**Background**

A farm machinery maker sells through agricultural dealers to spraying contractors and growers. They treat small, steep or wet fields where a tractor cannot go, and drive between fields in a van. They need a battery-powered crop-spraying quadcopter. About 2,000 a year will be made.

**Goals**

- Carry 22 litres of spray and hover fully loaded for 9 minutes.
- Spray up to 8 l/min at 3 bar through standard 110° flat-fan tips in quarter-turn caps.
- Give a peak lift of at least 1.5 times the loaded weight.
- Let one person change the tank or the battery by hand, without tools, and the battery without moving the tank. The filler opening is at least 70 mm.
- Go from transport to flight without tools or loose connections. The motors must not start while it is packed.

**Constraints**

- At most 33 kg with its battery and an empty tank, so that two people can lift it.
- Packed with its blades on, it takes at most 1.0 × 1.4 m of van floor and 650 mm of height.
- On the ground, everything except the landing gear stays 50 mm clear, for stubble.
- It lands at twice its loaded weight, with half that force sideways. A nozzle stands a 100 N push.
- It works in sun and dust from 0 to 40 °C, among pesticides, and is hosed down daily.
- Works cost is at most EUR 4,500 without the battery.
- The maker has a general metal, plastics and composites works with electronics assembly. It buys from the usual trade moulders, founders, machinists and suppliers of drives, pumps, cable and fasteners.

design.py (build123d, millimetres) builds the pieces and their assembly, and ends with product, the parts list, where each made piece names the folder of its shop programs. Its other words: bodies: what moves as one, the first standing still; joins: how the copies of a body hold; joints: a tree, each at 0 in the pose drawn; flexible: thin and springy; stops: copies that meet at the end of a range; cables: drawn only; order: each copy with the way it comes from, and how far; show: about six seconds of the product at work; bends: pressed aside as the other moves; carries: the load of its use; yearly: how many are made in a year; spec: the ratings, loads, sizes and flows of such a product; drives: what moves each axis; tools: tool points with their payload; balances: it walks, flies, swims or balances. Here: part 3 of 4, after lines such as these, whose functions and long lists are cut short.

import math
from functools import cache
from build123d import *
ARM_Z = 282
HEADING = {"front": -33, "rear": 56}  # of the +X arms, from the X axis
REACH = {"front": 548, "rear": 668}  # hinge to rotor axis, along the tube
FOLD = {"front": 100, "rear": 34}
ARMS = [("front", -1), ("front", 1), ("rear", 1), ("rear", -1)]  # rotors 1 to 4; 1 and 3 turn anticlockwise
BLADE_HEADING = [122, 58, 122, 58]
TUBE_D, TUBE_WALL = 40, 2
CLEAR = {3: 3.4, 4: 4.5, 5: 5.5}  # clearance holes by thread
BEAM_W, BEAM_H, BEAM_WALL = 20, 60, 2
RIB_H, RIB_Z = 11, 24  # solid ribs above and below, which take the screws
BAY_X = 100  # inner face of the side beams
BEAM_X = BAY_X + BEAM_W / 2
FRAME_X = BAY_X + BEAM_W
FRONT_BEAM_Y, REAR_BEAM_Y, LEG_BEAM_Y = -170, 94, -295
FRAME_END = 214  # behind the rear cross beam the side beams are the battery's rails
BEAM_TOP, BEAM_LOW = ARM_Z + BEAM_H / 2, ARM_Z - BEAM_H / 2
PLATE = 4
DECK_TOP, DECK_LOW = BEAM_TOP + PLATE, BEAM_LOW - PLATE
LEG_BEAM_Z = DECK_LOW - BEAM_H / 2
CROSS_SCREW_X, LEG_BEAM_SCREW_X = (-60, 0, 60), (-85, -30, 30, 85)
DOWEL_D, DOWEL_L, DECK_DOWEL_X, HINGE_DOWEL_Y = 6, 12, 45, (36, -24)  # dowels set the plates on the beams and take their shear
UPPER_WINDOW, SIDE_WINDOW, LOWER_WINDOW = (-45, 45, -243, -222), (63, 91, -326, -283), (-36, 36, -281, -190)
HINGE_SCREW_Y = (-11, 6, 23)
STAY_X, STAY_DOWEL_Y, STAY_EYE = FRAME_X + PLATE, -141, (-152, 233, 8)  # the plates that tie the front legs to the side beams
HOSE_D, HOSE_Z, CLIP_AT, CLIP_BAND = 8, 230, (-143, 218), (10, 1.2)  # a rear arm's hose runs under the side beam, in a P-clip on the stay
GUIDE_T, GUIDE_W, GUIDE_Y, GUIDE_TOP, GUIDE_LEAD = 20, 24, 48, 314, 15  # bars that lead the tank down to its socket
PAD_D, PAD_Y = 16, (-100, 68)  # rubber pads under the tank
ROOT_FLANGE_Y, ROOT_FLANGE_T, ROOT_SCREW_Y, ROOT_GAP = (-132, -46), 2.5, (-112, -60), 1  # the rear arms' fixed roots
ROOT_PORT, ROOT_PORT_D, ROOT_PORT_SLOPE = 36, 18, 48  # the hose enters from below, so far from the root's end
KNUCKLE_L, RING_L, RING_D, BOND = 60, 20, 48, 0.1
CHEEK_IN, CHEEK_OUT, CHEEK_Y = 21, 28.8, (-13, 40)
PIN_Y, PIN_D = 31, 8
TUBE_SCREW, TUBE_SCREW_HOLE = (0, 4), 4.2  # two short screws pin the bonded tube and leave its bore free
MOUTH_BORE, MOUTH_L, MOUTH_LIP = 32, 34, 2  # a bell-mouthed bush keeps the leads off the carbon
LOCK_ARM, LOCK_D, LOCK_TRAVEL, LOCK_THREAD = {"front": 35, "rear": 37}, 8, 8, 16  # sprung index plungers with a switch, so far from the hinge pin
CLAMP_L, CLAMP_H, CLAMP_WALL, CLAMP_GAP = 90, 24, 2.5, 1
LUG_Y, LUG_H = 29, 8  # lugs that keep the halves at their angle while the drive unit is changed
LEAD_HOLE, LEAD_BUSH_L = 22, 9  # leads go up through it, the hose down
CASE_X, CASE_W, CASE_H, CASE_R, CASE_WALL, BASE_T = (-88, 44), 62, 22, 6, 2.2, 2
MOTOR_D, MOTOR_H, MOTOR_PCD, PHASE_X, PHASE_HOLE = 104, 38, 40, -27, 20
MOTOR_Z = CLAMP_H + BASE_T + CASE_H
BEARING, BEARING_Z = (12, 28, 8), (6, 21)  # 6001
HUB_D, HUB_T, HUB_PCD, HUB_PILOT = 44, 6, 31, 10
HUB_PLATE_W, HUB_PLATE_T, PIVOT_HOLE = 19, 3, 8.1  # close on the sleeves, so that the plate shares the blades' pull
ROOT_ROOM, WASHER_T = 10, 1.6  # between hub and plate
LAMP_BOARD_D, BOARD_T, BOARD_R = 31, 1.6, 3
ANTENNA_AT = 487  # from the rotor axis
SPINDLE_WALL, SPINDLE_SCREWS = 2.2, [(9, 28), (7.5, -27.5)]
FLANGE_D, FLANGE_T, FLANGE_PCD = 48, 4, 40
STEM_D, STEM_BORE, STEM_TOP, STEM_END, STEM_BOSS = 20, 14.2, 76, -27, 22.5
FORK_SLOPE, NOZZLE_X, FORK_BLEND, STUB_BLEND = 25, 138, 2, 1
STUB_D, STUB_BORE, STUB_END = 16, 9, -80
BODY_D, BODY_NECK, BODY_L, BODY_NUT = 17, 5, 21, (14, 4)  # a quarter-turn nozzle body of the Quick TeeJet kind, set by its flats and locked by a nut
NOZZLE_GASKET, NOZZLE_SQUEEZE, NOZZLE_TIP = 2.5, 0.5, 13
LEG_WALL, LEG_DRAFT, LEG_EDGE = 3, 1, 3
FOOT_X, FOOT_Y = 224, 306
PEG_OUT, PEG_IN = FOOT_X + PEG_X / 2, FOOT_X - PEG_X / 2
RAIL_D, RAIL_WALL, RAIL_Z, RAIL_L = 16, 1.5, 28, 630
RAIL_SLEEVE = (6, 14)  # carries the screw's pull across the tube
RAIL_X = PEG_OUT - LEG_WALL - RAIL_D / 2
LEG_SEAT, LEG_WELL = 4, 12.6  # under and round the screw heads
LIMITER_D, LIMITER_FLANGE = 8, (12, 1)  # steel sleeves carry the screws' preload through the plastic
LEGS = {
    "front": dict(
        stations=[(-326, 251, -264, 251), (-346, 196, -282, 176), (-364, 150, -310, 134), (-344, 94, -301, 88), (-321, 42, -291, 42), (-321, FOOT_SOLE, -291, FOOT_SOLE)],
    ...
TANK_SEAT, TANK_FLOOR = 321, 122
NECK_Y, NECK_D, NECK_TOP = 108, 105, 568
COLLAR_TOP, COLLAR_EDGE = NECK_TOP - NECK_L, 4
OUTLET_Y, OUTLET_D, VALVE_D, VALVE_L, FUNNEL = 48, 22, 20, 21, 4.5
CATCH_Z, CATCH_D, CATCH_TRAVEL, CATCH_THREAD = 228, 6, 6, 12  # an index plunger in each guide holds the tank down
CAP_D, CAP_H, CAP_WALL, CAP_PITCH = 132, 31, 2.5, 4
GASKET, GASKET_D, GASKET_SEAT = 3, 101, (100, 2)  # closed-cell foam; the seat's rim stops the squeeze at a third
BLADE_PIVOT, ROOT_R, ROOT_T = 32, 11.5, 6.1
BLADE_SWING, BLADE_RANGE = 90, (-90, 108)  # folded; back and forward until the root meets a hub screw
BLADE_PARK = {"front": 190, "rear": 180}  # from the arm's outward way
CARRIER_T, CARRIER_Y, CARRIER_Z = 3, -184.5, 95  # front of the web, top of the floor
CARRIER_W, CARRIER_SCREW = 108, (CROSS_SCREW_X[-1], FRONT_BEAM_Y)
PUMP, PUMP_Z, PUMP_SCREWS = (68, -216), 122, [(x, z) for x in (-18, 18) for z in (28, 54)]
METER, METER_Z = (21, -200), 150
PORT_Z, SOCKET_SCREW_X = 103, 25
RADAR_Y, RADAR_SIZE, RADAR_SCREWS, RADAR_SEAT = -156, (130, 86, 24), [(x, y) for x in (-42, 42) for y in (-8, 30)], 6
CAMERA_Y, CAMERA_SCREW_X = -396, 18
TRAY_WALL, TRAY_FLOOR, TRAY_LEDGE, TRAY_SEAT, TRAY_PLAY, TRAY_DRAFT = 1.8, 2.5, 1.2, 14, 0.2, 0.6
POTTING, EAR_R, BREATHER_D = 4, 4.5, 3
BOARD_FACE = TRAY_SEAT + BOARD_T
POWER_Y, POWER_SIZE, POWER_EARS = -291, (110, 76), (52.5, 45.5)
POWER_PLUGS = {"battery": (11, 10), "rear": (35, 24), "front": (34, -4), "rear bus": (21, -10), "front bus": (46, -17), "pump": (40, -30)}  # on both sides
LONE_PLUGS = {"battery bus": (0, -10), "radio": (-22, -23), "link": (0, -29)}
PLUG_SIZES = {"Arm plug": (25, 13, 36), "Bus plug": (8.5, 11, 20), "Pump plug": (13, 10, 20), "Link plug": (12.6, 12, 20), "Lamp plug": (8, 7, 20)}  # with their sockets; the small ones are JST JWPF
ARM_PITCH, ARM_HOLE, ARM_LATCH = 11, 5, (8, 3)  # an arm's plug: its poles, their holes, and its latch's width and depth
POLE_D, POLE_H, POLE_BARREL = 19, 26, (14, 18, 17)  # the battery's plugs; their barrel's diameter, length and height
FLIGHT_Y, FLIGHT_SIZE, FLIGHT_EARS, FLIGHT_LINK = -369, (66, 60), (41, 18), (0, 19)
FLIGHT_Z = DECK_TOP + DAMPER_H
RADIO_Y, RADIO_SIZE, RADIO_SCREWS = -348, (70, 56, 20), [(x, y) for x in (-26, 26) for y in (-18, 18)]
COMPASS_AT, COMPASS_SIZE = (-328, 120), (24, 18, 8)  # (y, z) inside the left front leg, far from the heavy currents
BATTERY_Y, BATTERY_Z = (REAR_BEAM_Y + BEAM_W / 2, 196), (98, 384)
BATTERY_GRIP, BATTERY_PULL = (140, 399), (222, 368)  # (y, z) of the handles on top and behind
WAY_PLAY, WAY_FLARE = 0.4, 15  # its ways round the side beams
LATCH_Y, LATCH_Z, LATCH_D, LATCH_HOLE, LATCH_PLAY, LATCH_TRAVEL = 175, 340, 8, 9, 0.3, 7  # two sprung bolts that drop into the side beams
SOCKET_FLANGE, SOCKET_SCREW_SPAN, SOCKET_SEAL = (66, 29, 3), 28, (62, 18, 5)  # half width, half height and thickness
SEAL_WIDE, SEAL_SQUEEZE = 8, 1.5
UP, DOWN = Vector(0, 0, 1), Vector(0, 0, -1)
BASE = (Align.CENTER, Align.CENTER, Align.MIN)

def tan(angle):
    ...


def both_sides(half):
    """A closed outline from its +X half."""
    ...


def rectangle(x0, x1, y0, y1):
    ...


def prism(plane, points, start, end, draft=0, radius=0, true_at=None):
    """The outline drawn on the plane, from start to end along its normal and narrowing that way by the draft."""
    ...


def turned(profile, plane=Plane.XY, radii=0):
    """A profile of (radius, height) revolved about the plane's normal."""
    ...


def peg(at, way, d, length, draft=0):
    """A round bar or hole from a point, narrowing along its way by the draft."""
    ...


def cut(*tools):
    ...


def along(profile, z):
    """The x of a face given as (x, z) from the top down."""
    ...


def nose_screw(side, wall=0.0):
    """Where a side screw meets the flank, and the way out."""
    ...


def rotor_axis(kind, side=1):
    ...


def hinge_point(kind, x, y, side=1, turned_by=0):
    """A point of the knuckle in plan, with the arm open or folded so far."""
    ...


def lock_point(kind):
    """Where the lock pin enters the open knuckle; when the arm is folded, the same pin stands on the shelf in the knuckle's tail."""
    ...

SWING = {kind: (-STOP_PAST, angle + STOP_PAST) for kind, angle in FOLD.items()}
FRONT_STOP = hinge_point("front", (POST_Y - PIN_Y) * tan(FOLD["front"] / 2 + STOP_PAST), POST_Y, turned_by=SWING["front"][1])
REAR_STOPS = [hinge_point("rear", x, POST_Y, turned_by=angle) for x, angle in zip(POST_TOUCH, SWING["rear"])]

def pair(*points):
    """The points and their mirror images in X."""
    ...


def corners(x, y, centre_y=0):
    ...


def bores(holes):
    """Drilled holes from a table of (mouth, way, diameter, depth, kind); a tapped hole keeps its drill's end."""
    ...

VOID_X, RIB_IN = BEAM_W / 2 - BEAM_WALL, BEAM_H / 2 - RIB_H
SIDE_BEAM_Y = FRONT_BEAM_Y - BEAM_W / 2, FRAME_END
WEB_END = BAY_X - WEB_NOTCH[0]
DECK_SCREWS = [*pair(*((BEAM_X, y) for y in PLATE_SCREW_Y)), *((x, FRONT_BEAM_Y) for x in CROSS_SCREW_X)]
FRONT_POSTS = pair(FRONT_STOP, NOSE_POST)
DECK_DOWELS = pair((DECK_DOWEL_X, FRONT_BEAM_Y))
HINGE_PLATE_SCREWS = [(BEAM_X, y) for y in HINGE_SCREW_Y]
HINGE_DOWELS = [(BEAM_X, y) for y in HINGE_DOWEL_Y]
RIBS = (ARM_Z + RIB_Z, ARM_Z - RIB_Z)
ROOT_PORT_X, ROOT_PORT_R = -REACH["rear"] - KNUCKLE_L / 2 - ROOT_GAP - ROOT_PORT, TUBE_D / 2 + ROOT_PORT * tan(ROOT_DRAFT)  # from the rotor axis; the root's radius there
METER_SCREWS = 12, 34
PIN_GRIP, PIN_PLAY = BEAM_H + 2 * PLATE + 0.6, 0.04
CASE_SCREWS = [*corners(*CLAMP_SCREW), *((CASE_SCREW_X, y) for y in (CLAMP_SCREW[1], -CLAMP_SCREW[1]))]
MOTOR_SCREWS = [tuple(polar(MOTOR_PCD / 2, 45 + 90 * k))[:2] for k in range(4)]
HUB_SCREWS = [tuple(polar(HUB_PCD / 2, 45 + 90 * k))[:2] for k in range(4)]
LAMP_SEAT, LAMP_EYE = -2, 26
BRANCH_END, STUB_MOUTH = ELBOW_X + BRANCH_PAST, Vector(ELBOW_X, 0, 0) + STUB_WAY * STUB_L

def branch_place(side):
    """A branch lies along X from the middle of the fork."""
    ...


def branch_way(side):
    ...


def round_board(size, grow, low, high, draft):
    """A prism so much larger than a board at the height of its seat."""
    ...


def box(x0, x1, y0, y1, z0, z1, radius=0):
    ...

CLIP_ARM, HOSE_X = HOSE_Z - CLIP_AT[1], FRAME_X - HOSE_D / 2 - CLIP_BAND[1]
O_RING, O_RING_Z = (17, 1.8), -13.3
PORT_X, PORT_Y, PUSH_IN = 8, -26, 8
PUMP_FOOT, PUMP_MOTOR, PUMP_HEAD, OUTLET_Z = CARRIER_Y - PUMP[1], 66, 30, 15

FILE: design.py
def make_pump_rotor():
    with BuildPart() as rotor:
        add(turned([(0, -23.9), (4, -23.9), (4, 0.3), (25, 0.3), (25, 20), (22, 24), (0, 24)]))
        with Locations((0, 0, 24)), PolarLocations(14, 5):
            Hole(4, 3)
    return rotor.part


METER_H, METER_FOOT, METER_TEE = 52, CARRIER_Y - METER[1], (-22, 37)


def make_flow_meter():
    """Inlet below; the outlet above feeds a rear arm, the tee toward -Y a front one."""
    with BuildPart() as meter:
        add(turned([(4, -6), (7, -6), (7, 0), (11, 2), (11, 40), (7, 44), (7, METER_H), (4, METER_H), (4, METER_H - PUSH_IN), (3, METER_H - PUSH_IN), (3, PUSH_IN - 6), (4, PUSH_IN - 6)]))
        add([box(-7, 7, 6, METER_FOOT, 5, 41), peg((0, *METER_TEE), (0, 1, 0), 13, 16)])
        cut(peg((0, *METER_TEE), (0, 1, 0), 8, PUSH_IN), peg((0, *METER_TEE), (0, 1, 0), 5, -METER_TEE[0]), *(peg((0, METER_FOOT, z), (0, -1, 0), 4, 8) for z in METER_SCREWS))
    return meter.part


def make_radar():
    """Origin on its top."""
    x, y, h = RADAR_SIZE
    with BuildPart() as radar:
        add(prism(Plane.XY.rotated((180, 0, 0)), rectangle(-x / 2, x / 2, -y / 2, y / 2), 0, h, 6, 8))
        fillet(radar.edges().group_by(Axis.Z)[0], 3)
        cut(*(peg((a, b, -top), DOWN, d, h) for a, b in RADAR_SCREWS for top, d in ((0, CLEAR[4]), (RADAR_SEAT, 9))))
    return radar.part


def make_camera():
    """Origin on top of its bracket; it looks to -Y."""
    with BuildPart() as camera:
        add([box(-25, 25, -9, 9, -8, 0, 3), box(-8, 8, -6, 6, -34, -8)])
        with BuildPart() as case:
            add(prism(Plane.YZ, [(-20, -36), (18, -30), (22, -70), (6, -82), (-24, -72)], -22, 22, radius=3))
            chamfer(case.edges().group_by(Axis.X)[0] + case.edges().group_by(Axis.X)[-1], 2)
        add([peg((0, -20, -56), (0, -1, 0), 18, 7), peg((-26, 0, -52), (1, 0, 0), 14, 52)])
        add([peg((-23.5, y, z), (1, 0, 0), 4.5, 47) for y, z in ((-14, -42), (13, -38), (15, -67), (-17, -68))])  # the case's screw heads
        cut(*(peg((x, 0, 0), DOWN, 4, 8) for x in (CAMERA_SCREW_X, -CAMERA_SCREW_X)))
    return camera.part


def make_radio():
    x, y, h = RADIO_SIZE
    with BuildPart() as radio:
        add(box(-x / 2, x / 2, -y / 2, y / 2, 0, h, 4))
        cut(*(box(a - 2, a + 2, -y, y, h - 3, h) for a in range(-24, 25, 8)), *(peg((a, b, 0), UP, 4, 8) for a, b in RADIO_SCREWS))
    return radio.part


def make_compass():
    x, y, h = COMPASS_SIZE
    with BuildPart() as compass:
        add(box(-x / 2, x / 2, -y / 2, y / 2, 0, h, 2))
    return compass.part


def make_plug(piece):
    """A plug in its socket, standing on the board; drawn as one"""
    x, y, h = PLUG_SIZES[piece]
    with BuildPart() as plug:
        add([box(-x / 2, x / 2, -y / 2, y / 2, 0, 0.55 * h, 1.5), box(0.5 - x / 2, x / 2 - 0.5, 0.5 - y / 2, y / 2 - 0.5, 0.55 * h, h, 2)])
        if piece == "Arm plug":
            wide, deep = ARM_LATCH
            add(prism(Plane.YZ, [(-y / 2 + 1, 0.4 * h), (-y / 2 - deep + 1, 0.4 * h), (-y / 2 - deep, 0.9 * h), (-y / 2 - deep + 1.5, 0.9 * h), (-y / 2 + 1, 0.6 * h)], -wide / 2, wide / 2))
    return plug.part


def make_battery_plug():
    """A right-angled plug locked on its post; the lead leaves toward +Y."""
    d, length, high = POLE_BARREL
    with BuildPart() as plug:
        Cylinder(POLE_D / 2, POLE_H, align=BASE)
        chamfer(plug.edges().group_by(Axis.Z)[-1], 1.5)
        add(peg((0, 0, high), (0, 1, 0), d, length))
    return plug.part


# Plugs as (piece, x, y, turn) on the boards, seen from above
POWER_SOCKETS = [*((piece, *at, math.copysign(turn, at[0])) for piece, name, turn in (("Battery plug", "battery", 0), ("Arm plug", "rear", 0), ("Arm plug", "front", 90), ("Bus plug", "rear bus", 0), ("Bus plug", "front bus", 0), ("Pump plug", "pump", 0))
                   for at in pair(POWER_PLUGS[name])), *(("Link plug" if name == "link" else "Bus plug", *at, 0) for name, at in LONE_PLUGS.items())]
FLIGHT_SOCKETS = [("Link plug", *FLIGHT_LINK, 0)]


def make_potting(size, sockets):
    with BuildPart() as potting:
        add(round_board(size, TRAY_PLAY, BOARD_FACE, BOARD_FACE + POTTING, -TRAY_DRAFT))
        cut(*(Pos(x, y, BOARD_FACE) * Rot(0, 0, turn) * (make_plug(piece) if piece in PLUG_SIZES else make_battery_plug()) for piece, x, y, turn in sockets))
    return potting.part


# The battery's socket, from the middle of the rear cross beam's back; its pilots enter first, then the blades, then the data tongue
BLADES, BLADE_SIZE, BLADE_TIP, SLOT_PLAY = (12, 23, 34), (2, 12), 23, 1
PILOT_X, PILOT_D, PILOT_TIP, PILOT_PLAY, TONGUE = 47, 8, 33, 0.7, (5, 4, 17)
PILOT_Z = 4  # both pilots stand above the blades' line and key the poles
SOCKET_BACK, TAIL_X, TAIL_Y, TAIL_Z = (52, -15, 17), 42, -7.5, {1: -9, -1: 4}  # both leads leave toward +X
LEAD_CONTACT = (12, 28)  # crimped on a lead; slim enough to be pushed down the side beam


def along_y(half_x, half_z, start, end, radius=0):
    return prism(Plane.XZ, rectangle(-half_x, half_x, -half_z, half_z), -end, -start, radius=radius)

def socket_contact(side):
    """One pole: three chamfered blades on a plate, and its tail."""
    (thick, high), z = BLADE_SIZE, TAIL_Z[side]
    span = sorted((side * (BLADES[0] - thick / 2), side * (BLADES[-1] + thick / 2)))
    with BuildPart(mode=Mode.PRIVATE) as contact:
        for x in BLADES:
            with BuildPart() as blade:
                add(Pos(side * x, 0, 0) * along_y(thick / 2, high / 2, -1, BLADE_TIP))
                chamfer(blade.edges().group_by(Axis.Y)[-1], 0.7)
        add([box(*span, -3, 0, min(z - 3, -high / 2), high / 2), box(*span, TAIL_Y, 0, z - 3, z + 3), box(span[0], TAIL_X, TAIL_Y - 2.5, TAIL_Y + 2.5, z - 3, z + 3)])
    return contact.part


def make_battery_socket():
    """Its back lies inside the beam and covers all the copper but the blades."""
    (wide, high, thick), (back_x, back_y, back_z) = SOCKET_FLANGE, SOCKET_BACK
    with BuildPart() as socket:
        add([along_y(wide, high, 0, thick, 3), along_y(back_x, back_z, back_y, 0, 2), along_y(*TONGUE[:2], 0, TONGUE[2], 1)])
        add([turned([(0, 0), (PILOT_D / 2, 0), (PILOT_D / 2, PILOT_TIP - 8), (1.5, PILOT_TIP), (0, PILOT_TIP)], Plane((x, 0, PILOT_Z), z_dir=(0, 1, 0))) for x in (PILOT_X, -PILOT_X)])
        cut(socket_contact(1), socket_contact(-1), *(peg((TAIL_X, TAIL_Y, z), (1, 0, 0), *LEAD_CONTACT) for z in TAIL_Z.values()))
        cut(*(peg((x, 0, z), (0, 1, 0), CLEAR[4], thick) for x, z in corners(SOCKET_SCREW_SPAN, RIB_Z)))
    return socket.part


def make_lead_contact():
    """Along Z from the face that meets the socket's pin."""
    d, length = LEAD_CONTACT
    with BuildPart() as contact:
        add(turned([(0, 0), (d / 2 - 0.6, 0), (d / 2 - 0.05, 0.6), (d / 2 - 0.05, length - 6), (d / 2 - 1.2, length), (0, length)]))
    return contact.part


def make_socket_seal():
    (wide, high, thick), start = SOCKET_SEAL, SOCKET_FLANGE[2]
    with BuildPart() as seal:
        add(along_y(wide, high, start, start + thick, 6))
        cut(along_y(wide - SEAL_WIDE, high - SEAL_WIDE, start, start + thick, 2))
    return seal.part


LATCH_BAR, TRIGGER_X, BOLT_Y = (BEAM_X + LATCH_D / 2, LATCH_D / 2, 6), 32, LATCH_Y + (LATCH_HOLE - LATCH_D) / 2 - LATCH_PLAY


def latch_body(play=0.0, lift=0.0):
    """A bar across the battery's head with a bolt at each end and a trigger under the rear handle; with play and lift, the room for it."""
    (x, y, high), low = LATCH_BAR, BEAM_TOP - LATCH_TRAVEL + 1
    bar = lambda x0, x1, y0, y1: box(x0 - play, x1 + play, y0 - play, y1 + play, LATCH_Z, LATCH_Z + high + lift)
    with BuildPart(mode=Mode.PRIVATE) as latch:
        add([bar(-x, x, BOLT_Y - y, BOLT_Y + y), bar(-TRIGGER_X - 3, TRIGGER_X + 3, BATTERY_PULL[0] - 4, BATTERY_PULL[0] + 4)])
        for side in (1, -1):
            add([bar(side * TRIGGER_X - 3, side * TRIGGER_X + 3, BOLT_Y, BATTERY_PULL[0]), peg((side * BEAM_X, BOLT_Y, low), UP, LATCH_D + play, LATCH_Z - low + 1)])
    return latch.part


def make_battery_latch():
    """Sprung down; the bolts' ramps ride over the ends of the side beams."""
    low, r = BEAM_TOP - LATCH_TRAVEL + 1, LATCH_D / 2
    with BuildPart() as latch:
        add(latch_body())
        cut(prism(Plane.YZ, [(BOLT_Y + r - 1, low), (BOLT_Y - r - 1, low + LATCH_TRAVEL + 0.5), (BOLT_Y - r - 1, low)], -FRAME_X, FRAME_X))
    return latch.part


CLIP_T, CLIP_PINCH, CLIP_Y = 0.4, 0.15, (8, 13, 21)  # a contact clip's strip and its bite on the blade; its mouth, waist and root


def clip_strip():
    """The strip behind one pole's three slots, from the middle one."""
    return along_y(BLADES[-1] - BLADES[1], BLADE_SIZE[1] / 2 + SLOT_PLAY, BLADE_TIP + 1 - CLIP_T, BLADE_TIP + 1)


def make_battery_clip():
    """One pole of the battery: three sprung clips follow the blades, so that the ways take every load."""
    (wall, roof), (mouth, waist, root), end = (size / 2 + SLOT_PLAY for size in BLADE_SIZE), CLIP_Y, BLADE_TIP + 1
    outside = [(wall, end), (wall, root), (BLADE_SIZE[0] / 2 - CLIP_PINCH + CLIP_T, waist), (wall, mouth)]
    inside = [(x - CLIP_T, min(y, end - CLIP_T)) for x, y in outside[::-1]]
    with BuildPart() as clip:
        add(clip_strip())
        with Locations([(x - BLADES[1], 0) for x in BLADES]):
            add(prism(Plane.XY, both_sides(outside + inside), -roof, roof))
    return clip.part


def make_battery():
    """A ribbed case that slides in from behind on ways round the side beams; turned round or upside down, it stops on the socket's pilots and cannot latch."""
    (front, back), (low, top), side, ledge = BATTERY_Y, BATTERY_Z, BAY_X - 1.5, BEAM_LOW - 12
    at, floor = Pos(0, front, ARM_Z), SOCKET_FLANGE[2] + SOCKET_SEAL[2] - SEAL_SQUEEZE
    with BuildPart() as battery:
        add(box(-side, side, front, back, low, ledge, 6))
        cut(*(box(s * side - 5, s * side + 5, y, y + 16, low, ledge, 3) for s in (1, -1) for y in (front + 20, back - 30)))
        add(box(-BEAM_X, BEAM_X, front, back, ledge, BEAM_TOP))
        cut(*(box(x - 7, x + 7, back - 3, back + 5, low, BEAM_TOP, 2) for x in (-60, -20, 20, 60)))
        add(prism(Plane.YZ, [(front, BEAM_TOP), (back, BEAM_TOP), (back, top), (front + 22, top), (front, top - 18)], -116, 116))
        fillet([e for e in battery.edges().filter_by(Axis.X) if e.center().Z > top - 20], 3)
        for s in (1, -1):
            way = rectangle(*sorted((s * (BAY_X - WAY_PLAY), s * (FRAME_X + 5))), BEAM_LOW - WAY_PLAY, BEAM_TOP)
            cut(prism(Plane.XZ, way, -back, -front), prism(Plane.XZ, way, -front - WAY_FLARE, -front, -15))
            cut(prism(Plane.YZ, rectangle(front + 14, front + 53, top - 42, top - 27), s * 116 - 8, s * 116 + 8, radius=3))  # side windows
            cut(*(box(s * 108 - 2, s * 108 + 2, y, y + 6, top - 39, top - 30) for y in range(int(front) + 17, int(front) + 50, 9)))  # and their vents
        y, z = BATTERY_GRIP
        cut(box(-46, 46, front, y + 24, top - 16, top + 1, 4))
        add([peg((-58, y, z), (1, 0, 0), 12, 116), *(box(x - 4, x + 4, y - 5, y + 5, top - 1, z, 2) for x in (-52, 52))])
        y, z = BATTERY_PULL
        add([peg((-58, y, z), (1, 0, 0), 14, 116), *(box(x - 4, x + 4, back - 1, y, z - 6, z + 6) for x in (-52, 52))])
        cut(latch_body(0.3, LATCH_TRAVEL), at * along_y(SOCKET_FLANGE[0] + 1.5, SOCKET_FLANGE[1] + 1.5, 0, floor), at * along_y(*(size + SLOT_PLAY for size in TONGUE[:2]), 0, TONGUE[2] + 1))
        cut(*(at * Pos(x, 0, 0) * along_y(*(size / 2 + SLOT_PLAY for size in BLADE_SIZE), 0, BLADE_TIP + 1) for x, in pair(*zip(BLADES))))
        cut(*(at * Pos(s * BLADES[1], 0, 0) * clip_strip() for s in (1, -1)))
        cut(*bores([((x, front + floor, ARM_Z + PILOT_Z), (0, 1, 0), PILOT_D + 2 * PILOT_PLAY, PILOT_TIP - floor + 1, "blind") for x in (PILOT_X, -PILOT_X)]))
    return battery.part


# Placing, in the order of assembly
PLACES, BODIES, JOINS, ORDER, JOINTS, STOPS, DRIVES, CABLES = {}, {"frame": []}, [], [], [], [], [], []
X, Y = Vector(1, 0, 0), Vector(0, 1, 0)
# Every machine screw without a lock nut goes in with medium thread locker
SCREWS = {
    "Button screw M5x12": ("ISO7380", 5, 12), "Button screw M5x8": ("ISO7380", 5, 8), "Button screw M5x16": ("ISO7380", 5, 16), "Button screw M5x35": ("ISO7380", 5, 35), "Button screw M5x45": ("ISO7380", 5, 45),
    "Cap screw M5x20": ("ISO4762", 5, 20), "Cap screw M5x25": ("ISO4762", 5, 25), "Cap screw M4x60": ("ISO4762", 4, 60), "Cap screw M4x16": ("ISO4762", 4, 16), "Cap screw M4x12": ("ISO4762", 4, 12),
    "Button screw M4x8": ("ISO7380", 4, 8), "Button screw M4x10": ("ISO7380", 4, 10), "Button screw M4x25": ("ISO7380", 4, 25), "Countersunk screw M4x12": ("ISO10642", 4, 12),
    "Cap screw M3x10": ("ISO4762", 3, 10), "Button screw M3x6": ("ISO7380", 3, 6), "Tapping screw": ("TAPPING", 2.9, 13),
}


def facing(at, way):
    return Plane(origin=at, z_dir=way).location


def spot(place, *point):
    return (place * Pos(*point)).position


def way_of(place, *way):
    return spot(place, *way) - place.position


def level(points, z):
    return [Vector(x, y, z) for x, y in points]


def put(piece, places, way=UP, travel=40, body="frame", steps=ORDER):
    """Places copies of a piece on a body, as one step of assembly; gives their names."""
    known = PLACES.setdefault(piece, [])
    names = [f"{piece}-{len(known) + k + 1}" for k in range(len(places))]
    known += places
    BODIES.setdefault(body, []).extend(names)
    steps.append({"put": [*names], "from": way, "travel": travel} if steps else {"put": [*names]})
    return names


def screw(piece, points, way, **where):
    return put(piece, [facing(p, way) for p in points], way, SCREWS[piece][2] + 3, **where)


def washered(piece, points, way, washer="Compression sleeve", thick=LIMITER_FLANGE[1], **where):
    """Screws with a washer or flanged sleeve each; the points are their seats."""
    put(washer, [facing(p, way) for p in points], way, 15, **where)
    return screw(piece, [Vector(p) + way * thick for p in points], way, **where)


def bring(group, built, way, travel, steps=ORDER):
    """Puts in what was built aside."""
    steps += [{"group": group, "steps": built}, {"put": ["@" + group], "from": way, "travel": travel}]


def together(steps):
    """The last two steps are one: the parts of a bought unit."""
    last = steps.pop()
    steps[-1]["put"] = steps[-1]["put"] + last["put"]


def join(copies, others, how):
    JOINS.extend([a, b, how] for a in copies for b in others)


def dowel(points, way, beam):
    """Dowels pressed into a beam's face, standing one plate's thickness proud."""
    join(put("Dowel", [facing(Vector(p) + way * (PLATE - DOWEL_L), way) for p in points], way, 15), beam, "press")


def plunger(name, piece, seat, out, travel):
    """An index plunger whose knob is pulled outward."""
    put(f"{piece} body", [facing(seat, out)], out, 35)
    put(f"{piece} pin", [facing(seat, out)], body=name)
    together(ORDER)
    JOINTS.append({"name": name, "type": "slide", "on": "frame", "moves": name, "at": seat, "axis": out, "range": (0, travel)})


def fit_frame():
    beams = put("Cross beam", [Pos(0, FRONT_BEAM_Y, ARM_Z), Pos(0, REAR_BEAM_Y, ARM_Z) * Rot(0, 0, 180)])
    faces = (BEAM_TOP, UP), (BEAM_LOW, DOWN)
    for z, way in faces:
        dowel(level(DECK_DOWELS, z), way, beams[:1])
    for side in (1, -1):
        out, flip, hand = X * side, Rot(0, 90 - 90 * side, 0), "Left" if side > 0 else "Right"
        for cross, y in zip(beams, (FRONT_BEAM_Y + (BEAM_W - BEAM_WALL) / 2, REAR_BEAM_Y - (BEAM_W - BEAM_WALL) / 2)):
            join(put("Web edging", [Pos(side * WEB_END, y, ARM_Z) * flip], out, 10), [cross], "glue")
        seat, lined = Pos(side * BEAM_X, 0, ARM_Z) * flip, []
        side_beam = put("Side beam", [seat], steps=lined)
        inner, outer = (seat * Plane.YZ.offset(x).location for x in (-BEAM_W / 2, VOID_X))
        join(put("Front way edging", [inner], -Y, steps=lined), side_beam, "glue")
        lined.append({"put": put("Rear way edging", [inner], steps=[]) + put("Outer way edging", [outer], steps=[]), "in_place": "opened"})
        bring(f"{hand.lower()} beam", lined, out, 40)
        screw("Button screw M5x35", [(side * FRAME_X, REAR_BEAM_Y, z) for z in RIBS], out)
        for z, way in faces:
            dowel([(side * x, y, z) for x, y in HINGE_DOWELS], way, side_beam)
        dowel([(side * FRAME_X, STAY_DOWEL_Y, z) for z in RIBS], out, side_beam)
        put(f"{hand} rear leg", [Pos()], out)
        washered("Cap screw M5x20", [(side * (FRAME_X + LEG_SEAT), y, z) for y, z in LEGS["rear"]["bolts"]], out)
        put("Guide", [Pos(side * (BAY_X - GUIDE_T / 2), GUIDE_Y, CARRIER_Z) * Rot(0, 0, 90 - 90 * side)], -out, 20)
        screw("Button screw M5x35", [(side * FRAME_X, GUIDE_Y, z) for z in RIBS], out)
        join(put("Beam plug", [Pos(side * BEAM_X, FRAME_END, ARM_Z)], Y), side_beam, "press")
        join(put("Tank pad", [Pos(side * BEAM_X, y, TANK_SEAT) for y in PAD_Y]), side_beam, "glue")
        put(f"{hand} arm root", [Pos(side * FRAME_X, 0, ARM_Z) * flip], out)
        screw("Cap screw M4x12", [(side * (FRAME_X + ROOT_FLANGE_T), y, z) for y in ROOT_SCREW_Y for z in RIBS], out)
        ORDER.append({"put": put("Hose grommet", [arm_place("rear", side) * Pos(ROOT_PORT_X, 0, 0)], steps=[]), "in_place": "opened"})
    # The battery's leads are pushed down the side beam from its open end, contact first, and locked into the socket behind the open cross beam
    seat = Pos(0, BATTERY_Y[0], ARM_Z)
    put("Battery socket", [seat], Y)
    for part, places in (("Plus contact", [seat]), ("Minus contact", [seat]), ("Socket seal", [seat]), ("Lead contact", [seat * facing((TAIL_X, TAIL_Y, z), X) for z in TAIL_Z.values()])):
        put(part, places)
        together(ORDER)
    screw("Button screw M4x10", [spot(seat, x, SOCKET_FLANGE[2], z) for x, z in corners(SOCKET_SCREW_SPAN, RIB_Z)], Y)
    put("Lower deck", [Pos(0, 0, DECK_LOW)], DOWN)
    ORDER.append({"put": put("Edging", [Pos(0, 0, DECK_LOW)], steps=[]), "in_place": "opened"})
    screw("Button screw M5x12", level([p for p in DECK_SCREWS if p not in pair(CARRIER_SCREW)], DECK_LOW), DOWN)
    put("Leg beam", [Pos(0, LEG_BEAM_Y, LEG_BEAM_Z)], DOWN)
    screw("Button screw M5x12", [(x, LEG_BEAM_Y, BEAM_LOW) for x in LEG_BEAM_SCREW_X], UP)
    for n, side in enumerate((1, -1), 1):
        put("Hinge plate", [hinge_plate_place(side, DECK_LOW)], DOWN)
        screw("Button screw M5x12", [(side * BEAM_X, y, DECK_LOW) for y in HINGE_SCREW_Y], DOWN)
        plunger(f"tank lock {n}", "Tank lock", Vector(side * BAY_X, GUIDE_Y, CATCH_Z), X * side, CATCH_TRAVEL)
    for n, (kind, side) in enumerate(ARMS, 1):
        plunger(f"lock {n}", "Long lock" if kind == "front" else "Lock", Vector(*hinge_point(kind, *lock_point(kind), side), DECK_LOW), DOWN, LOCK_TRAVEL)
    posts = FRONT_POSTS + pair(*REAR_STOPS)
    put("Post", [Pos(x, y, BEAM_LOW) for x, y in posts], UP, 70)
    screw("Button screw M5x12", level(posts, DECK_LOW), DOWN)
    put("Stop buffer", [Pos(x, y, BEAM_LOW) for x, y in pair(FRONT_STOP, *REAR_STOPS)], UP, 70)
    for side in (1, -1):
        out = X * side
        put("Leg stay", [Plane((side * (FRAME_X + PLATE / 2) - PLATE / 2, 0, 0), x_dir=Y, z_dir=X).location], out)
        put("Corner cover", [Plane((side * STAY_X, 0, ARM_Z), x_dir=Y, z_dir=out).location], out)
        washered("Button screw M5x45", [(side * (STAY_X + LEG_SEAT), FRONT_BEAM_Y, z) for z in RIBS], out)
        put("Hose clip", [Plane((side * FRAME_X, CLIP_AT[0], HOSE_Z), x_dir=DOWN, z_dir=-out).location], -out, 15)
        washered("Button screw M4x8", [(side * (FRAME_X - 2 * CLIP_BAND[1]), *CLIP_AT)], -out, "Nose washer", 0.8)
    put("Camera", [Pos(0, CAMERA_Y, DECK_LOW)], DOWN)
    screw("Button screw M4x10", level(pair((CAMERA_SCREW_X, CAMERA_Y)), BEAM_LOW), UP)
    put("Radio", [Pos(0, RADIO_Y, BEAM_LOW)])
    screw("Button screw M4x10", [(x, RADIO_Y + y, DECK_LOW) for x, y in RADIO_SCREWS], DOWN)


def hinge_plate_place(side, z):
    return Pos(0, 0, z) if side > 0 else Pos(0, 0, z + PLATE) * Rot(0, 180, 0)


def compass_place():
    """On the inside of the leg's outer wall."""
    (y, z), face = COMPASS_AT, LEGS["front"]["outside"]
    (x0, z0), (x1, z1) = face[1:3]
    return Plane((along(face, z), y, z), x_dir=Y, z_dir=(z1 - z0, 0, x0 - x1)).offset(LEG_WALL).location


def fit_legs():
    for side in (1, -1):
        out, hand = X * side, "Left" if side > 0 else "Right"
        put(f"{hand} front leg", [Pos()], out)
        washered("Cap screw M5x25", [(side * (STAY_X + LEG_SEAT), y, z) for y, z in LEGS["front"]["bolts"]], out)
        put("Rail", [Pos(side * RAIL_X, 0, RAIL_Z) * Rot(0, 0, 90 - 90 * side)], -out)
        seat = RAIL_X + math.sqrt((RAIL_D / 2 - RAIL_WALL) ** 2 - (RAIL_SLEEVE[0] / 2) ** 2)
        put("Rail sleeve", [facing((side * seat, y, RAIL_Z), -out) for y in (-FOOT_Y, FOOT_Y)], -out, 20)
        screw("Button screw M4x25", [(side * PEG_OUT, y, RAIL_Z) for y in (-FOOT_Y, FOOT_Y)], out)
        put("Lock nut M4", [facing((side * (seat - RAIL_SLEEVE[1]), y, RAIL_Z), -out) for y in (-FOOT_Y, FOOT_Y)], -out, 15)
        for kind, leg in LEGS.items():
            join(put("Foot", [Pos(side * FOOT_X, leg["end"] * FOOT_Y, 0)], DOWN, 20), [f"{hand} {kind} leg-1"], "glue")
    join(put("Compass", [compass_place()], -X), ["Left front leg-1"], "glue")


def fit_spray_plant():
    plant, back, low = [], CARRIER_Y + CARRIER_T, CARRIER_Z - CARRIER_T
    put("Carrier", [Pos()], steps=plant)
    put("Tank socket", [Pos(0, OUTLET_Y, CARRIER_Z)], steps=plant)
    screw("Button screw M4x8", level(pair((SOCKET_SCREW_X, OUTLET_Y)), low), DOWN, steps=plant)
    for n, side in enumerate((1, -1), 1):
        x, y, name = side * PUMP[0], PUMP[1], f"pump {n}"
        parts = put("Pump", [Pos(x, y, PUMP_Z)], -Y, steps=plant) + put("Pump rotor", [Pos(x, y, PUMP_Z + PUMP_MOTOR)], body=name, steps=plant)
        together(plant)
        screw("Button screw M4x8", [(x + a, back, PUMP_Z + z) for a, z in PUMP_SCREWS], Y, steps=plant)
        put("Flow meter", [Pos(side * METER[0], METER[1], METER_Z)], -Y, 70, steps=plant)
        screw("Button screw M4x8", [(side * METER[0], back, METER_Z + z) for z in METER_SCREWS], Y, steps=plant)
        JOINTS.append({"name": name, "type": "hinge", "on": "frame", "moves": name, "at": (x, y, PUMP_Z + PUMP_MOTOR), "axis": UP})
        DRIVES.append({"joint": name, "by": parts, "rated": 0.18, "peak": 0.4, "speed": 18000})
    bring("spray plant", plant, DOWN, 170)
    screw("Button screw M5x16", level(pair(CARRIER_SCREW), DECK_LOW - CARRIER_T), DOWN)
    screw("Button screw M5x16", level(pair((BAY_X - GUIDE_T / 2, GUIDE_Y)), low), DOWN)
    put("Radar", [Pos(0, RADAR_Y, low)], DOWN)
    screw("Button screw M4x10", [(x, RADAR_Y + y, low - RADAR_SEAT) for x, y in RADAR_SCREWS], DOWN)


def fit_upper_deck():
    """The dowels bring the hinge holes of upper and lower plates into line."""
    deck = Pos(0, 0, BEAM_TOP)
    put("Upper deck", [deck])
    for piece, places in (("Middle edging", [deck]), ("Side edging", [deck, Pos(-sum(SIDE_WINDOW[:2]), 0, BEAM_TOP)])):
        ORDER.append({"put": put(piece, places, steps=[]), "in_place": "opened"})
    screw("Button screw M5x12", level(DECK_SCREWS + FRONT_POSTS, DECK_TOP), UP)
    put("Hinge plate", [hinge_plate_place(side, BEAM_TOP) for side in (1, -1)])
    screw("Button screw M5x12", level(pair(*HINGE_PLATE_SCREWS, *REAR_STOPS), DECK_TOP), UP)


def arm_place(kind, side):
    return Location(rotor_axis(kind, side), (0, 0, 90 - side * (90 - HEADING[kind])))


def tube_place(kind, side):
    """The -X arms have tube and knuckle turned over."""
    return arm_place(kind, side) * Rot(90 - 90 * side, 0, 0)


def fit_motor(n, arm, steps):
    """Motor, controller and housing of arm n. The motor is sold assembled; its parts are listed one by one"""
    body, rotor, seat, motor, unit = f"arm {n}", f"rotor {n}", arm * Pos(0, 0, MOTOR_Z), [], []
    base = put("Motor base", [seat], body=body, steps=motor)
    stator = put("Motor stator", [seat], body=body, steps=motor)
    join(stator, base, "press")

    def bearing(z, way):
        join(put("Bearing outer ring", [seat * Pos(0, 0, z)], way, 20, body, motor), base, "press")
        race = put("Bearing inner ring", [seat * Pos(0, 0, z)], body=rotor, steps=motor)
        together(motor)
        return race

    # A tube through the empty lower seat backs the upper inner ring while the shaft is pressed in; the lower bearing follows, pushed on both its rings
    upper = bearing(BEARING_Z[1], UP)
    bell = put("Motor bell", [Location(seat.position, (0, 0, BLADE_HEADING[n - 1]))], body=rotor, steps=motor)
    join(upper + bearing(BEARING_Z[0], DOWN), bell, "press")
    put("Shaft washer", [seat * Pos(0, 0, BEARING_Z[0] - 1.2)], DOWN, 10, rotor, motor)
    screw("Button screw M5x8", [spot(seat, 0, 0, BEARING_Z[0] - 1.2)], DOWN, body=rotor, steps=motor)
    housing = put("Controller housing", [seat * Pos(0, 0, -CASE_H)], body=body, steps=unit)
    join(put("Phase grommet", [seat * Pos(PHASE_X, 0, -CASE_WALL)], DOWN, body=body, steps=unit), housing, "press")
    bring(f"motor {n}", motor, UP, 30, unit)
    screw("Button screw M4x8", [spot(seat, x, y, -CASE_WALL) for x, y in MOTOR_SCREWS], DOWN, body=body, steps=unit)
    controller = put("Motor controller", [arm * Pos(0, 0, CLAMP_H + BASE_T)], DOWN, body=body, steps=unit)
    put("Phase plug", [arm * Pos(0, 0, CLAMP_H + BASE_T)], body=body, steps=unit)  # its leads reach 35 below the housing's rim, where it is plugged in
    together(unit)
    plate = put("Controller base", [arm * Pos(0, 0, CLAMP_H)], DOWN, body=body, steps=unit)
    join(controller, plate, "glue")  # with heat-conducting adhesive
    join(put("Lead bush", [arm * Pos(0, 0, CLAMP_H + BASE_T - LEAD_BUSH_L)], DOWN, 15, body, unit), plate, "glue")
    screw("Button screw M4x8", [spot(arm, x, y, CLAMP_H) for x, y in CASE_SCREWS[4:]], DOWN, body=body, steps=unit)
    bring(f"drive {n}", unit, UP, 30, steps)
    JOINTS.append({"name": rotor, "type": "hinge", "on": body, "moves": rotor, "at": spot(seat, 0, 0, MOTOR_H), "axis": UP * hand_of(n)})
    DRIVES.append({"joint": rotor, "by": stator + bell, "rated": 7.5, "peak": 11, "speed": 19800})


def hand_of(n):
    return 1 if n % 2 else -1


def fit_propeller(n, arm, steps):
    rotor = dict(body=f"rotor {n}", steps=steps)
    hub = Location(spot(arm, 0, 0, MOTOR_Z + MOTOR_H), (0, 0, BLADE_HEADING[n - 1]))
    pivots = [hub * Rot(0, 0, turn) * Pos(BLADE_PIVOT, 0, HUB_T) for turn in (0, 180)]
    built = []
    disc = put("Hub", [hub], body=f"rotor {n}", steps=built)
    join(put("Blade sleeve", [p * Pos(0, 0, -HUB_T) for p in pivots], DOWN, 25, f"rotor {n}", built), disc, "press")
    bring(f"hub {n}", built, UP, 30, steps)
    screw("Cap screw M4x12", [spot(hub, x, y, HUB_T) for x, y in HUB_SCREWS], UP, **rotor)
    washers = put("Blade washer", pivots, **rotor)
    for letter, pivot, washer in zip("ab", pivots, washers):
        name = f"blade {n}{letter}"
        blade = put("Anticlockwise blade" if hand_of(n) > 0 else "Clockwise blade", [pivot * Pos(0, 0, WASHER_T)], body=name, steps=steps)
        JOINTS.append({"name": name, "type": "hinge", "on": f"rotor {n}", "moves": name, "at": spot(pivot, 0, 0, ROOT_ROOM / 2), "axis": UP, "range": sorted(hand_of(n) * end for end in BLADE_RANGE), "holds_by": [washer, *blade]})
    put("Blade washer", [p * Pos(0, 0, WASHER_T + ROOT_T) for p in pivots], **rotor)
    put("Wave washer", [p * Pos(0, 0, 2 * WASHER_T + ROOT_T) for p in pivots], **rotor)
    put("Hub plate", [hub * Pos(0, 0, HUB_T + ROOT_ROOM)], **rotor)
    washered("Button screw M5x12", [spot(p, 0, 0, ROOT_ROOM + HUB_PLATE_T) for p in pivots], UP, "Pivot washer", 1.2, **rotor)


def fit_hanger(n, arm, steps):
    fork = Pos(spot(arm, 0, 0, -CLAMP_H - STEM_TOP))
    built = dict(body=f"arm {n}", steps=[])
    branches = put("Hanger branch", [fork * branch_place(side) for side in (1, -1)], **built)
    join(put("Hanger stem", [fork * Rot(0, 0, 180 * (arm.position.Y > 0))], **built), branches, "overmould")
    put("Hose inlet", [fork * Pos(0, 0, STEM_TOP)], UP, 25, **built)
    put("Drain cap", [fork * Pos(0, 0, STEM_END)], DOWN, 15, **built)
    for side in (1, -1):
        boss = fork * Pos(side * NOZZLE_X, 0, STUB_END)
        mouth = boss * Pos(0, 0, -BODY_L)
        put("Branch plug", [fork * branch_place(side) * facing((BRANCH_END, 0, 0), X)], branch_way(side), 15, **built)
        valve = put("Anti-drip valve", [boss], DOWN, 15, **built)  # a fork gauge on its flats holds the lugs square to the hanger while the nut is tightened
        put("Nozzle nut", [boss], **built)
        together(built["steps"])
        join(put("Nozzle", [mouth], DOWN, 15, **built), valve, "snap")
        put("Nozzle gasket", [mouth * Pos(0, 0, NOZZLE_SQUEEZE - NOZZLE_GASKET)], **built)
        together(built["steps"])
        built["steps"][-1]["turn"] = {"at": mouth.position, "axis": DOWN, "angle": 90}
    bring(f"hanger {n}", built["steps"], DOWN, 30, steps)
    seats = [spot(arm, 0, y, -CLAMP_H - FLANGE_T) for y in (FLANGE_PCD / 2, -FLANGE_PCD / 2)]
    for seat in seats:  # each comes in from the side, above the fork, and is driven with an L-key
        off = seat.Y - arm.position.Y
        bolt = screw("Cap screw M3x10", [seat + UP * (abs(off) * tan(0.6))], DOWN, body=f"arm {n}", steps=[])
        steps.append({"put": bolt, "path": [DOWN * 13, Y * math.copysign(40, off)]})


def fit_antenna(n, arm, tube, steps):
    here, across = arm * Pos(-ANTENNA_AT, 0, 0), way_of(arm, 0, 1, 0)
    where = dict(body=f"arm {n}", steps=steps)
    first = put("Antenna clamp", [here], across, **where)
    aerials = put("Positioning antenna", [here], -across, **where) + put("Whip antenna", [here], -across, **where)
    second = put("Antenna clamp", [here * Rot(0, 0, 180)], -across, **where)
    for way in (1, -1):
        screw("Tapping screw", [spot(here, way * x, way * 3.4, z) for x, z in SPINDLE_SCREWS], across * way, **where)
    join(first + second, tube + aerials, "clamp")


def folded(n):
    """Joint values that let arm n fold: lock drawn, blades laid back over the tube and clear of the tank."""
    kind, side = ARMS[n - 1]
    ahead = (90 - side * (90 - HEADING[kind] - BLADE_PARK[kind]) - BLADE_HEADING[n - 1] + 180) % 360 - 180
    swing = math.copysign(BLADE_SWING, ahead)
    return {f"lock {n}": LOCK_TRAVEL, f"rotor {n}": (ahead - swing) * hand_of(n), f"blade {n}a": swing, f"blade {n}b": -swing}


def fit_arm(n):
    """The controller's own leads and the hose are fed down the tube, and the hose pushed into the hanger, before drive and hanger are screwed on; the lamp is plugged in outside the tube's end.
    Once the arm is pinned, the leads' bare crimp contacts are drawn on to the nose and clicked into their plugs."""
    kind, side = ARMS[n - 1]
    arm, body, steps = arm_place(kind, side), f"arm {n}", []
    hinge, out, where = tube_place(kind, side) * Pos(-REACH[kind], 0, 0), way_of(arm, 1, 0, 0), dict(body=body, steps=steps)
    pin, lock = Vector(hinge_point(kind, 0, PIN_Y, side)), f"Long lock pin-{n}" if kind == "front" else f"Lock pin-{n - 2}"
    behind = {} if kind == "rear" else {**folded(5 - n), f"fold {5 - n}": FOLD["rear"]}
    tube = put(f"{kind.title()} arm tube", [tube_place(kind, side)], **where)
    knuckle = put("Knuckle", [hinge], -out, 140, **where)
    join(knuckle, tube, "glue")
    join(put("Mouth bush", [hinge * Plane((MOUTH_LIP - KNUCKLE_L / 2, 0, 0), x_dir=Y, z_dir=X).location], -out, **where), tube, "glue")
    for way in (UP, DOWN):
        screw("Countersunk screw M4x12", [spot(hinge, *TUBE_SCREW, 0) + way * CHEEK_OUT], way, **where)
        join(put("Hinge bush", [facing(pin + UP * ARM_Z + way * CHEEK_OUT, way)], way, 15, **where), knuckle, "press")
    halves = put("Half clamp", [arm], **where) + put("Half clamp", [arm * Rot(180, 0, 0)], DOWN, **where)
    for way in (1, -1):
        screw("Cap screw M4x16", [spot(arm, 0, way * LUG_Y, way * LUG_H)], UP * way, **where)
    fit_motor(n, arm, steps)
    screw("Cap screw M4x60", [spot(arm, x, y, -CLAMP_H) for x, y in CASE_SCREWS[:4]], DOWN, **where)
    join(halves, tube, "clamp")
    tip, lamp, wired = arm * Plane((CLAMP_L / 2, 0, 0), x_dir=Y, z_dir=X).location, [], []
    lens = put("Lamp lens", [tip], body=body, steps=lamp)
    back = tip * Pos(0, 0, LAMP_SEAT - BOARD_T)
    card = put("Red lamp board" if kind == "front" else "Green lamp board", [back], body=body, steps=wired)
    join(put("Lamp plug", [back * Rot(0, 180, 0)], -out, 15, body, wired), card, "solder")
    bring(f"lamp card {n}", wired, -out, 15, lamp)
    join(card, lens, "glue")
    bring(f"lamp {n}", lamp, out, 30, steps)
    join(lens, tube, "glue")  # bedded in silicone, so that the lamp can be pulled
    fit_hanger(n, arm, steps)
    if kind == "rear":
        fit_antenna(n, arm, tube, steps)
    fit_propeller(n, arm, steps)
    bring(body, steps, out, 130)
    ORDER[-1]["aside"] = {lock: DOWN * LOCK_TRAVEL}  # its knob stays out when given a quarter turn
    shaft, free = put("Hinge pin", [Pos(pin + UP * DECK_TOP)], UP, 75), side * (1 if kind == "rear" else -1)
    join(put("E-clip", [Pos(pin + UP * (DECK_TOP - PIN_GRIP - 0.92)) * Rot(0, 0, 90 + 90 * free)], X * free, 15), shaft, "snap")
    # Released, the lock pin rides on the cheek and springs in by itself just before either stop; only with the arm open does it go home and close its switch
    JOINTS.insert(0, {"name": f"fold {n}", "type": "hinge", "on": "frame", "moves": body, "at": pin + UP * ARM_Z, "axis": UP * side, "range": SWING[kind], "after": {**behind, **folded(n)}, "holds_by": [lock, *knuckle]})
    for angle, buffer in zip(SWING[kind], (1, 1) if kind == "front" else (3, 5)):
        STOPS.append({"joint": f"fold {n}", "at": angle, "between": [*knuckle, f"Stop buffer-{buffer + (side < 0)}"]})


def fit_module(name, seat, sockets, ears):
    """A board with its plugs, potted into its tray."""
    card, unit, face = [], [], seat * Pos(0, 0, BOARD_FACE)
    bare = put(f"{name} board", [face * Rot(0, 180, 0)], steps=card)
    plugs = [put(piece, [face * Pos(x, y) * Rot(0, 0, turn)], steps=card)[0] for piece, x, y, turn in sockets]
    join(plugs, bare, "solder")
    shell = put(f"{name} tray", [seat], steps=unit)
    if name == "Flight":
        join(put("Breather", [seat], DOWN, 10, steps=unit), shell, "glue")
    bring(f"{name.lower()} card", card, UP, 30, unit)
    join(bare, shell, "glue")
    potting = put(f"{name} potting", [seat], steps=[])
    unit.append({"put": potting, "in_place": "poured"})
    join(potting, shell + bare + plugs, "glue")
    bring(f"{name.lower()} module", unit, UP, 30)
    screw("Button screw M3x6", [spot(seat, x, y, TRAY_FLOOR) for x, y in corners(*ears)], UP)

def fit_electrics():
    fit_module("Power", Pos(0, POWER_Y, DECK_TOP), POWER_SOCKETS, POWER_EARS)
    put("Damper", [Pos(p) for p in level(corners(*FLIGHT_EARS, FLIGHT_Y), DECK_TOP)])
    fit_module("Flight", Pos(0, FLIGHT_Y, FLIGHT_Z), FLIGHT_SOCKETS, FLIGHT_EARS)
    for n, side in enumerate((1, -1), 1):  # once the leads are laid
        join(put("Beam cap", [Pos(side * BEAM_X, SIDE_BEAM_Y[0], ARM_Z) * Rot(0, 0, 180)], -Y, 6), [f"Side beam-{n}"], "press")
    put("Nose", [Pos()], -Y, 260)
    for side in (1, -1):
        at, out = nose_screw(side)
        washered("Button screw M4x8", [at], out, "Nose washer", 0.8)


TANK_LIFT, BATTERY_SLIDE, CAP_TURNS = 260, 120, 4.5


def fit_load():
    tank, cap, floor = dict(body="tank", steps=[]), dict(body="cap", steps=[]), Pos(0, OUTLET_Y, TANK_FLOOR)
    shell = put("Tank", [Pos()], **tank)
    join(put("Filler neck", [Pos(0, NECK_Y, COLLAR_TOP)], **tank) + put("Outlet valve", [floor], DOWN, **tank), shell, "weld")  # spin-welded
    put("O-ring", [floor * Pos(0, 0, O_RING_Z)], **tank)
    tank["steps"][-1] = {"put": tank["steps"][-1]["put"], "in_place": "opened"}
    bring("tank", tank["steps"], UP, TANK_LIFT)
    ORDER[-1]["aside"] = {"Tank lock pin-1": X * CATCH_TRAVEL, "Tank lock pin-2": -X * CATCH_TRAVEL}  # both knobs stay out when given a quarter turn
    face = Pos(0, NECK_Y, NECK_TOP + GASKET_SEAT[1])
    lid = put("Filler cap", [face], **cap)
    join(put("Cap vent", [face], DOWN, **cap), lid, "snap")
    join(put("Cap gasket", [face * Pos(0, 0, -GASKET)], DOWN, **cap), lid, "press")  # a millimetre oversize
    bring("cap", cap["steps"], UP, 40)
    put("Battery", [Pos()], Y, BATTERY_SLIDE, "battery")
    put("Battery clip", [Pos(side * BLADES[1], BATTERY_Y[0], ARM_Z) for side in (1, -1)], body="battery")
    together(ORDER)
    put("Battery latch", [Pos()], body="battery latch")
    together(ORDER)
    ORDER[-1]["aside"] = {"Battery latch-1": UP * LATCH_TRAVEL}  # it rides on the beams until it drops into their holes
    JOINTS.append({"name": "tank", "type": "slide", "on": "frame", "moves": "tank", "at": floor.position, "axis": UP, "range": (0, TANK_LIFT), "comes_out": True,
                   "after": {"tank lock 1": CATCH_TRAVEL, "tank lock 2": CATCH_TRAVEL}, "holds_by": ["Tank lock pin-1", "Tank-1"]})
    JOINTS.append({"name": "cap", "type": "screw", "on": "tank", "moves": "cap", "at": face.position, "axis": UP, "pitch": CAP_PITCH, "range": (0, 360 * CAP_TURNS), "comes_out": True})
    JOINTS.append({"name": "battery", "type": "slide", "on": "frame", "moves": "battery", "at": (0, sum(BATTERY_Y) / 2, ARM_Z), "axis": Y, "range": (0, BATTERY_SLIDE), "comes_out": True,
                   "after": {"battery latch": LATCH_TRAVEL}, "holds_by": ["Battery latch-1", "Side beam-1"]})
    JOINTS.append({"name": "battery latch", "type": "slide", "on": "battery", "moves": "battery latch", "at": (0, BOLT_Y, LATCH_Z), "axis": UP, "range": (0, LATCH_TRAVEL)})
    STOPS.append({"joint": "tank", "at": 0, "between": ["Tank-1", "Tank pad-1"]})
    STOPS.append({"joint": "battery", "at": 0, "between": ["Battery-1", "Cross beam-2"]})


fit_frame()
fit_legs()
fit_upper_deck()
for number in (1, 2, 3, 4):
    fit_arm(number)
fit_spray_plant()
fit_electrics()
fit_load()


# Rail 51.8 V: battery, 150 A in loaded hover and 360 A peak, through the blade socket and a close pair of 25 mm2 leads, with locking plugs, to the power board.
#   Each motor controller (38 A in hover, 90 A peak) hangs on it by its own two 8 mm2 leads and a sealed latching plug, each pump (1.4 A) by its six-core lead.
#   A controller feeds its motor by a sealed three-pole plug and 8 mm2 phase leads (68 A in hover, 115 A peak), and its lamp with 12 V, 30 mA.
#   Rotors have no brake and no encoder. The battery has the main fuse; each pump has 3 A and each converter 1 A on the power board.
# Rails 12 V: three converters on the power board, 0.5 A each. A feeds the flight board; B the radio and camera, and the flight board if A fails;
#   C the sensors under the frame, which plug into the pumps' drivers: two meters, the radar, the level sensor, the compass and the four arm locks' switches.
# Rail 3.3 V: a converter on the flight board, 0.2 A.
# Bus A reaches only the four controllers and the radio. Bus B reaches the pumps, their sensors and, by the socket's data tongue, the battery's
#   management board (charge, cells, temperature); a divider gives the processor the rail's voltage as well. The camera's video lead goes straight to the radio.
# The drives do not arm until all four lock pins are home, which a folded arm's pin cannot be. The handset disarms them, they stop without a signal, and the battery's own switch cuts everything;
#   there is no stop button on the aircraft.
# Liquid: tank, coupling, two pumps, two meters, four hoses, eight anti-drip valves and nozzles: 8 L/min at 3 bar; finer tips give 1 L/min. No hose runs in a beam.
# Each run through the beams and each loop between the decks is sleeved and tied at both ends; sleeves and ties are not drawn
RED, YELLOW, BLACK, HOSE = "#c0281e plastic", "#e0b020 plastic", "black rubber", "#34383c plastic"
BEND = 3.1  # a cable's least radius, in diameters
DUCT_X, DUCT_Y, DROP_Y = BEAM_X, FRONT_BEAM_Y - 0.5, -232  # the leads' ways in the side beams and the front cross beam, and down through the upper deck
DUCT_Z = {1: -9, -1: -0.9, "power": 6, "bus": 10.9}  # from the beams' middle; 1 and -1 are the battery's poles
PLUG_FOOT = DECK_TOP + BOARD_FACE


def lay(d, finish, *runs):
    """A cable through the corners of runs (body, point, point, ...), each rounded to a little over three diameters."""
    way = [(body, Vector(p)) for body, *points in runs for p in points]
    legs = [(b - a).normalized() for (_, a), (_, b) in zip(way, way[1:])]
    through = [[*way[0], legs[0]]]
    for (body, corner), before, after in zip(way[1:], legs, legs[1:]):
        back = BEND * d * tan(before.get_angle(after) / 2)
        for point, heading in ((corner - before * back, before), (corner + after * back, after)):
            if (point - through[-1][1]).dot(heading) > 0.5:
                through.append([body, point, heading])
    CABLES.append({"d": d, "finish": finish, "through": [*through, [*way[-1], legs[-1]]]})


def on_side(side, *points):
    return [Vector(side * x, y, z) for x, y, z in points]


def arch(side, plug, at, d, drop, z):
    """From the top of a plug on the power board up, over, and down through a window to height z."""
    x, y, top = at[0], POWER_Y + at[1], PLUG_FOOT + PLUG_SIZES[plug][2]
    return on_side(side, (x, y, top), (x, y, top + BEND * d), (*drop, top + BEND * d), (*drop, z))


def lane_at(kind, lane_y, x):
    """The y at which a lane of the open +X arm, drawn on inboard, crosses x."""
    start = Vector(hinge_point(kind, 0, lane_y))
    return start.Y + (x - start.X) * tan(HEADING[kind])


def through_beams(side, x, level, lane_y, lane_z, shift=0):
    """Into the front cross beam at x, along it, rearward in the side beam and out through the arm's root."""
    z, turn, root = ARM_Z + DUCT_Z[level], DUCT_X + shift, hinge_point("rear", -KNUCKLE_L / 2 - 8, lane_y)
    return on_side(side, (x, DUCT_Y - shift, z), (turn, DUCT_Y - shift, z), (turn, lane_at("rear", lane_y, turn), z), (*root, ARM_Z + lane_z))


def loop(side, plug, at, d, x, lane_y):
    """Down through a side window and round to the front tube's mouth; the loop goes slack as the arm folds."""
    y, z = POWER_Y + at[1], ARM_Z + 1
    return [*arch(side, plug, at, d, (at[0] + 2 * BEND * d + 0.1, y), z), *on_side(side, (x, y, z), (x, lane_at("front", lane_y, x), z))]


def rear_hose(side):
    """From the meter outboard, rearward under the side beam, and up through the grommet in the arm's root."""
    slope = lambda z: Vector(*hinge_point("rear", ROOT_PORT_X + REACH["rear"] + (z - ARM_Z + ROOT_PORT_R - TUBE_WALL / 2) / tan(ROOT_PORT_SLOPE), 0), z)
    return on_side(side, (*METER, METER_Z + METER_H - PUSH_IN), (*METER, HOSE_Z), (HOSE_X, METER[1], HOSE_Z), (HOSE_X, CLIP_AT[0] + 18, HOSE_Z), slope(HOSE_Z), slope(ARM_Z - 6))
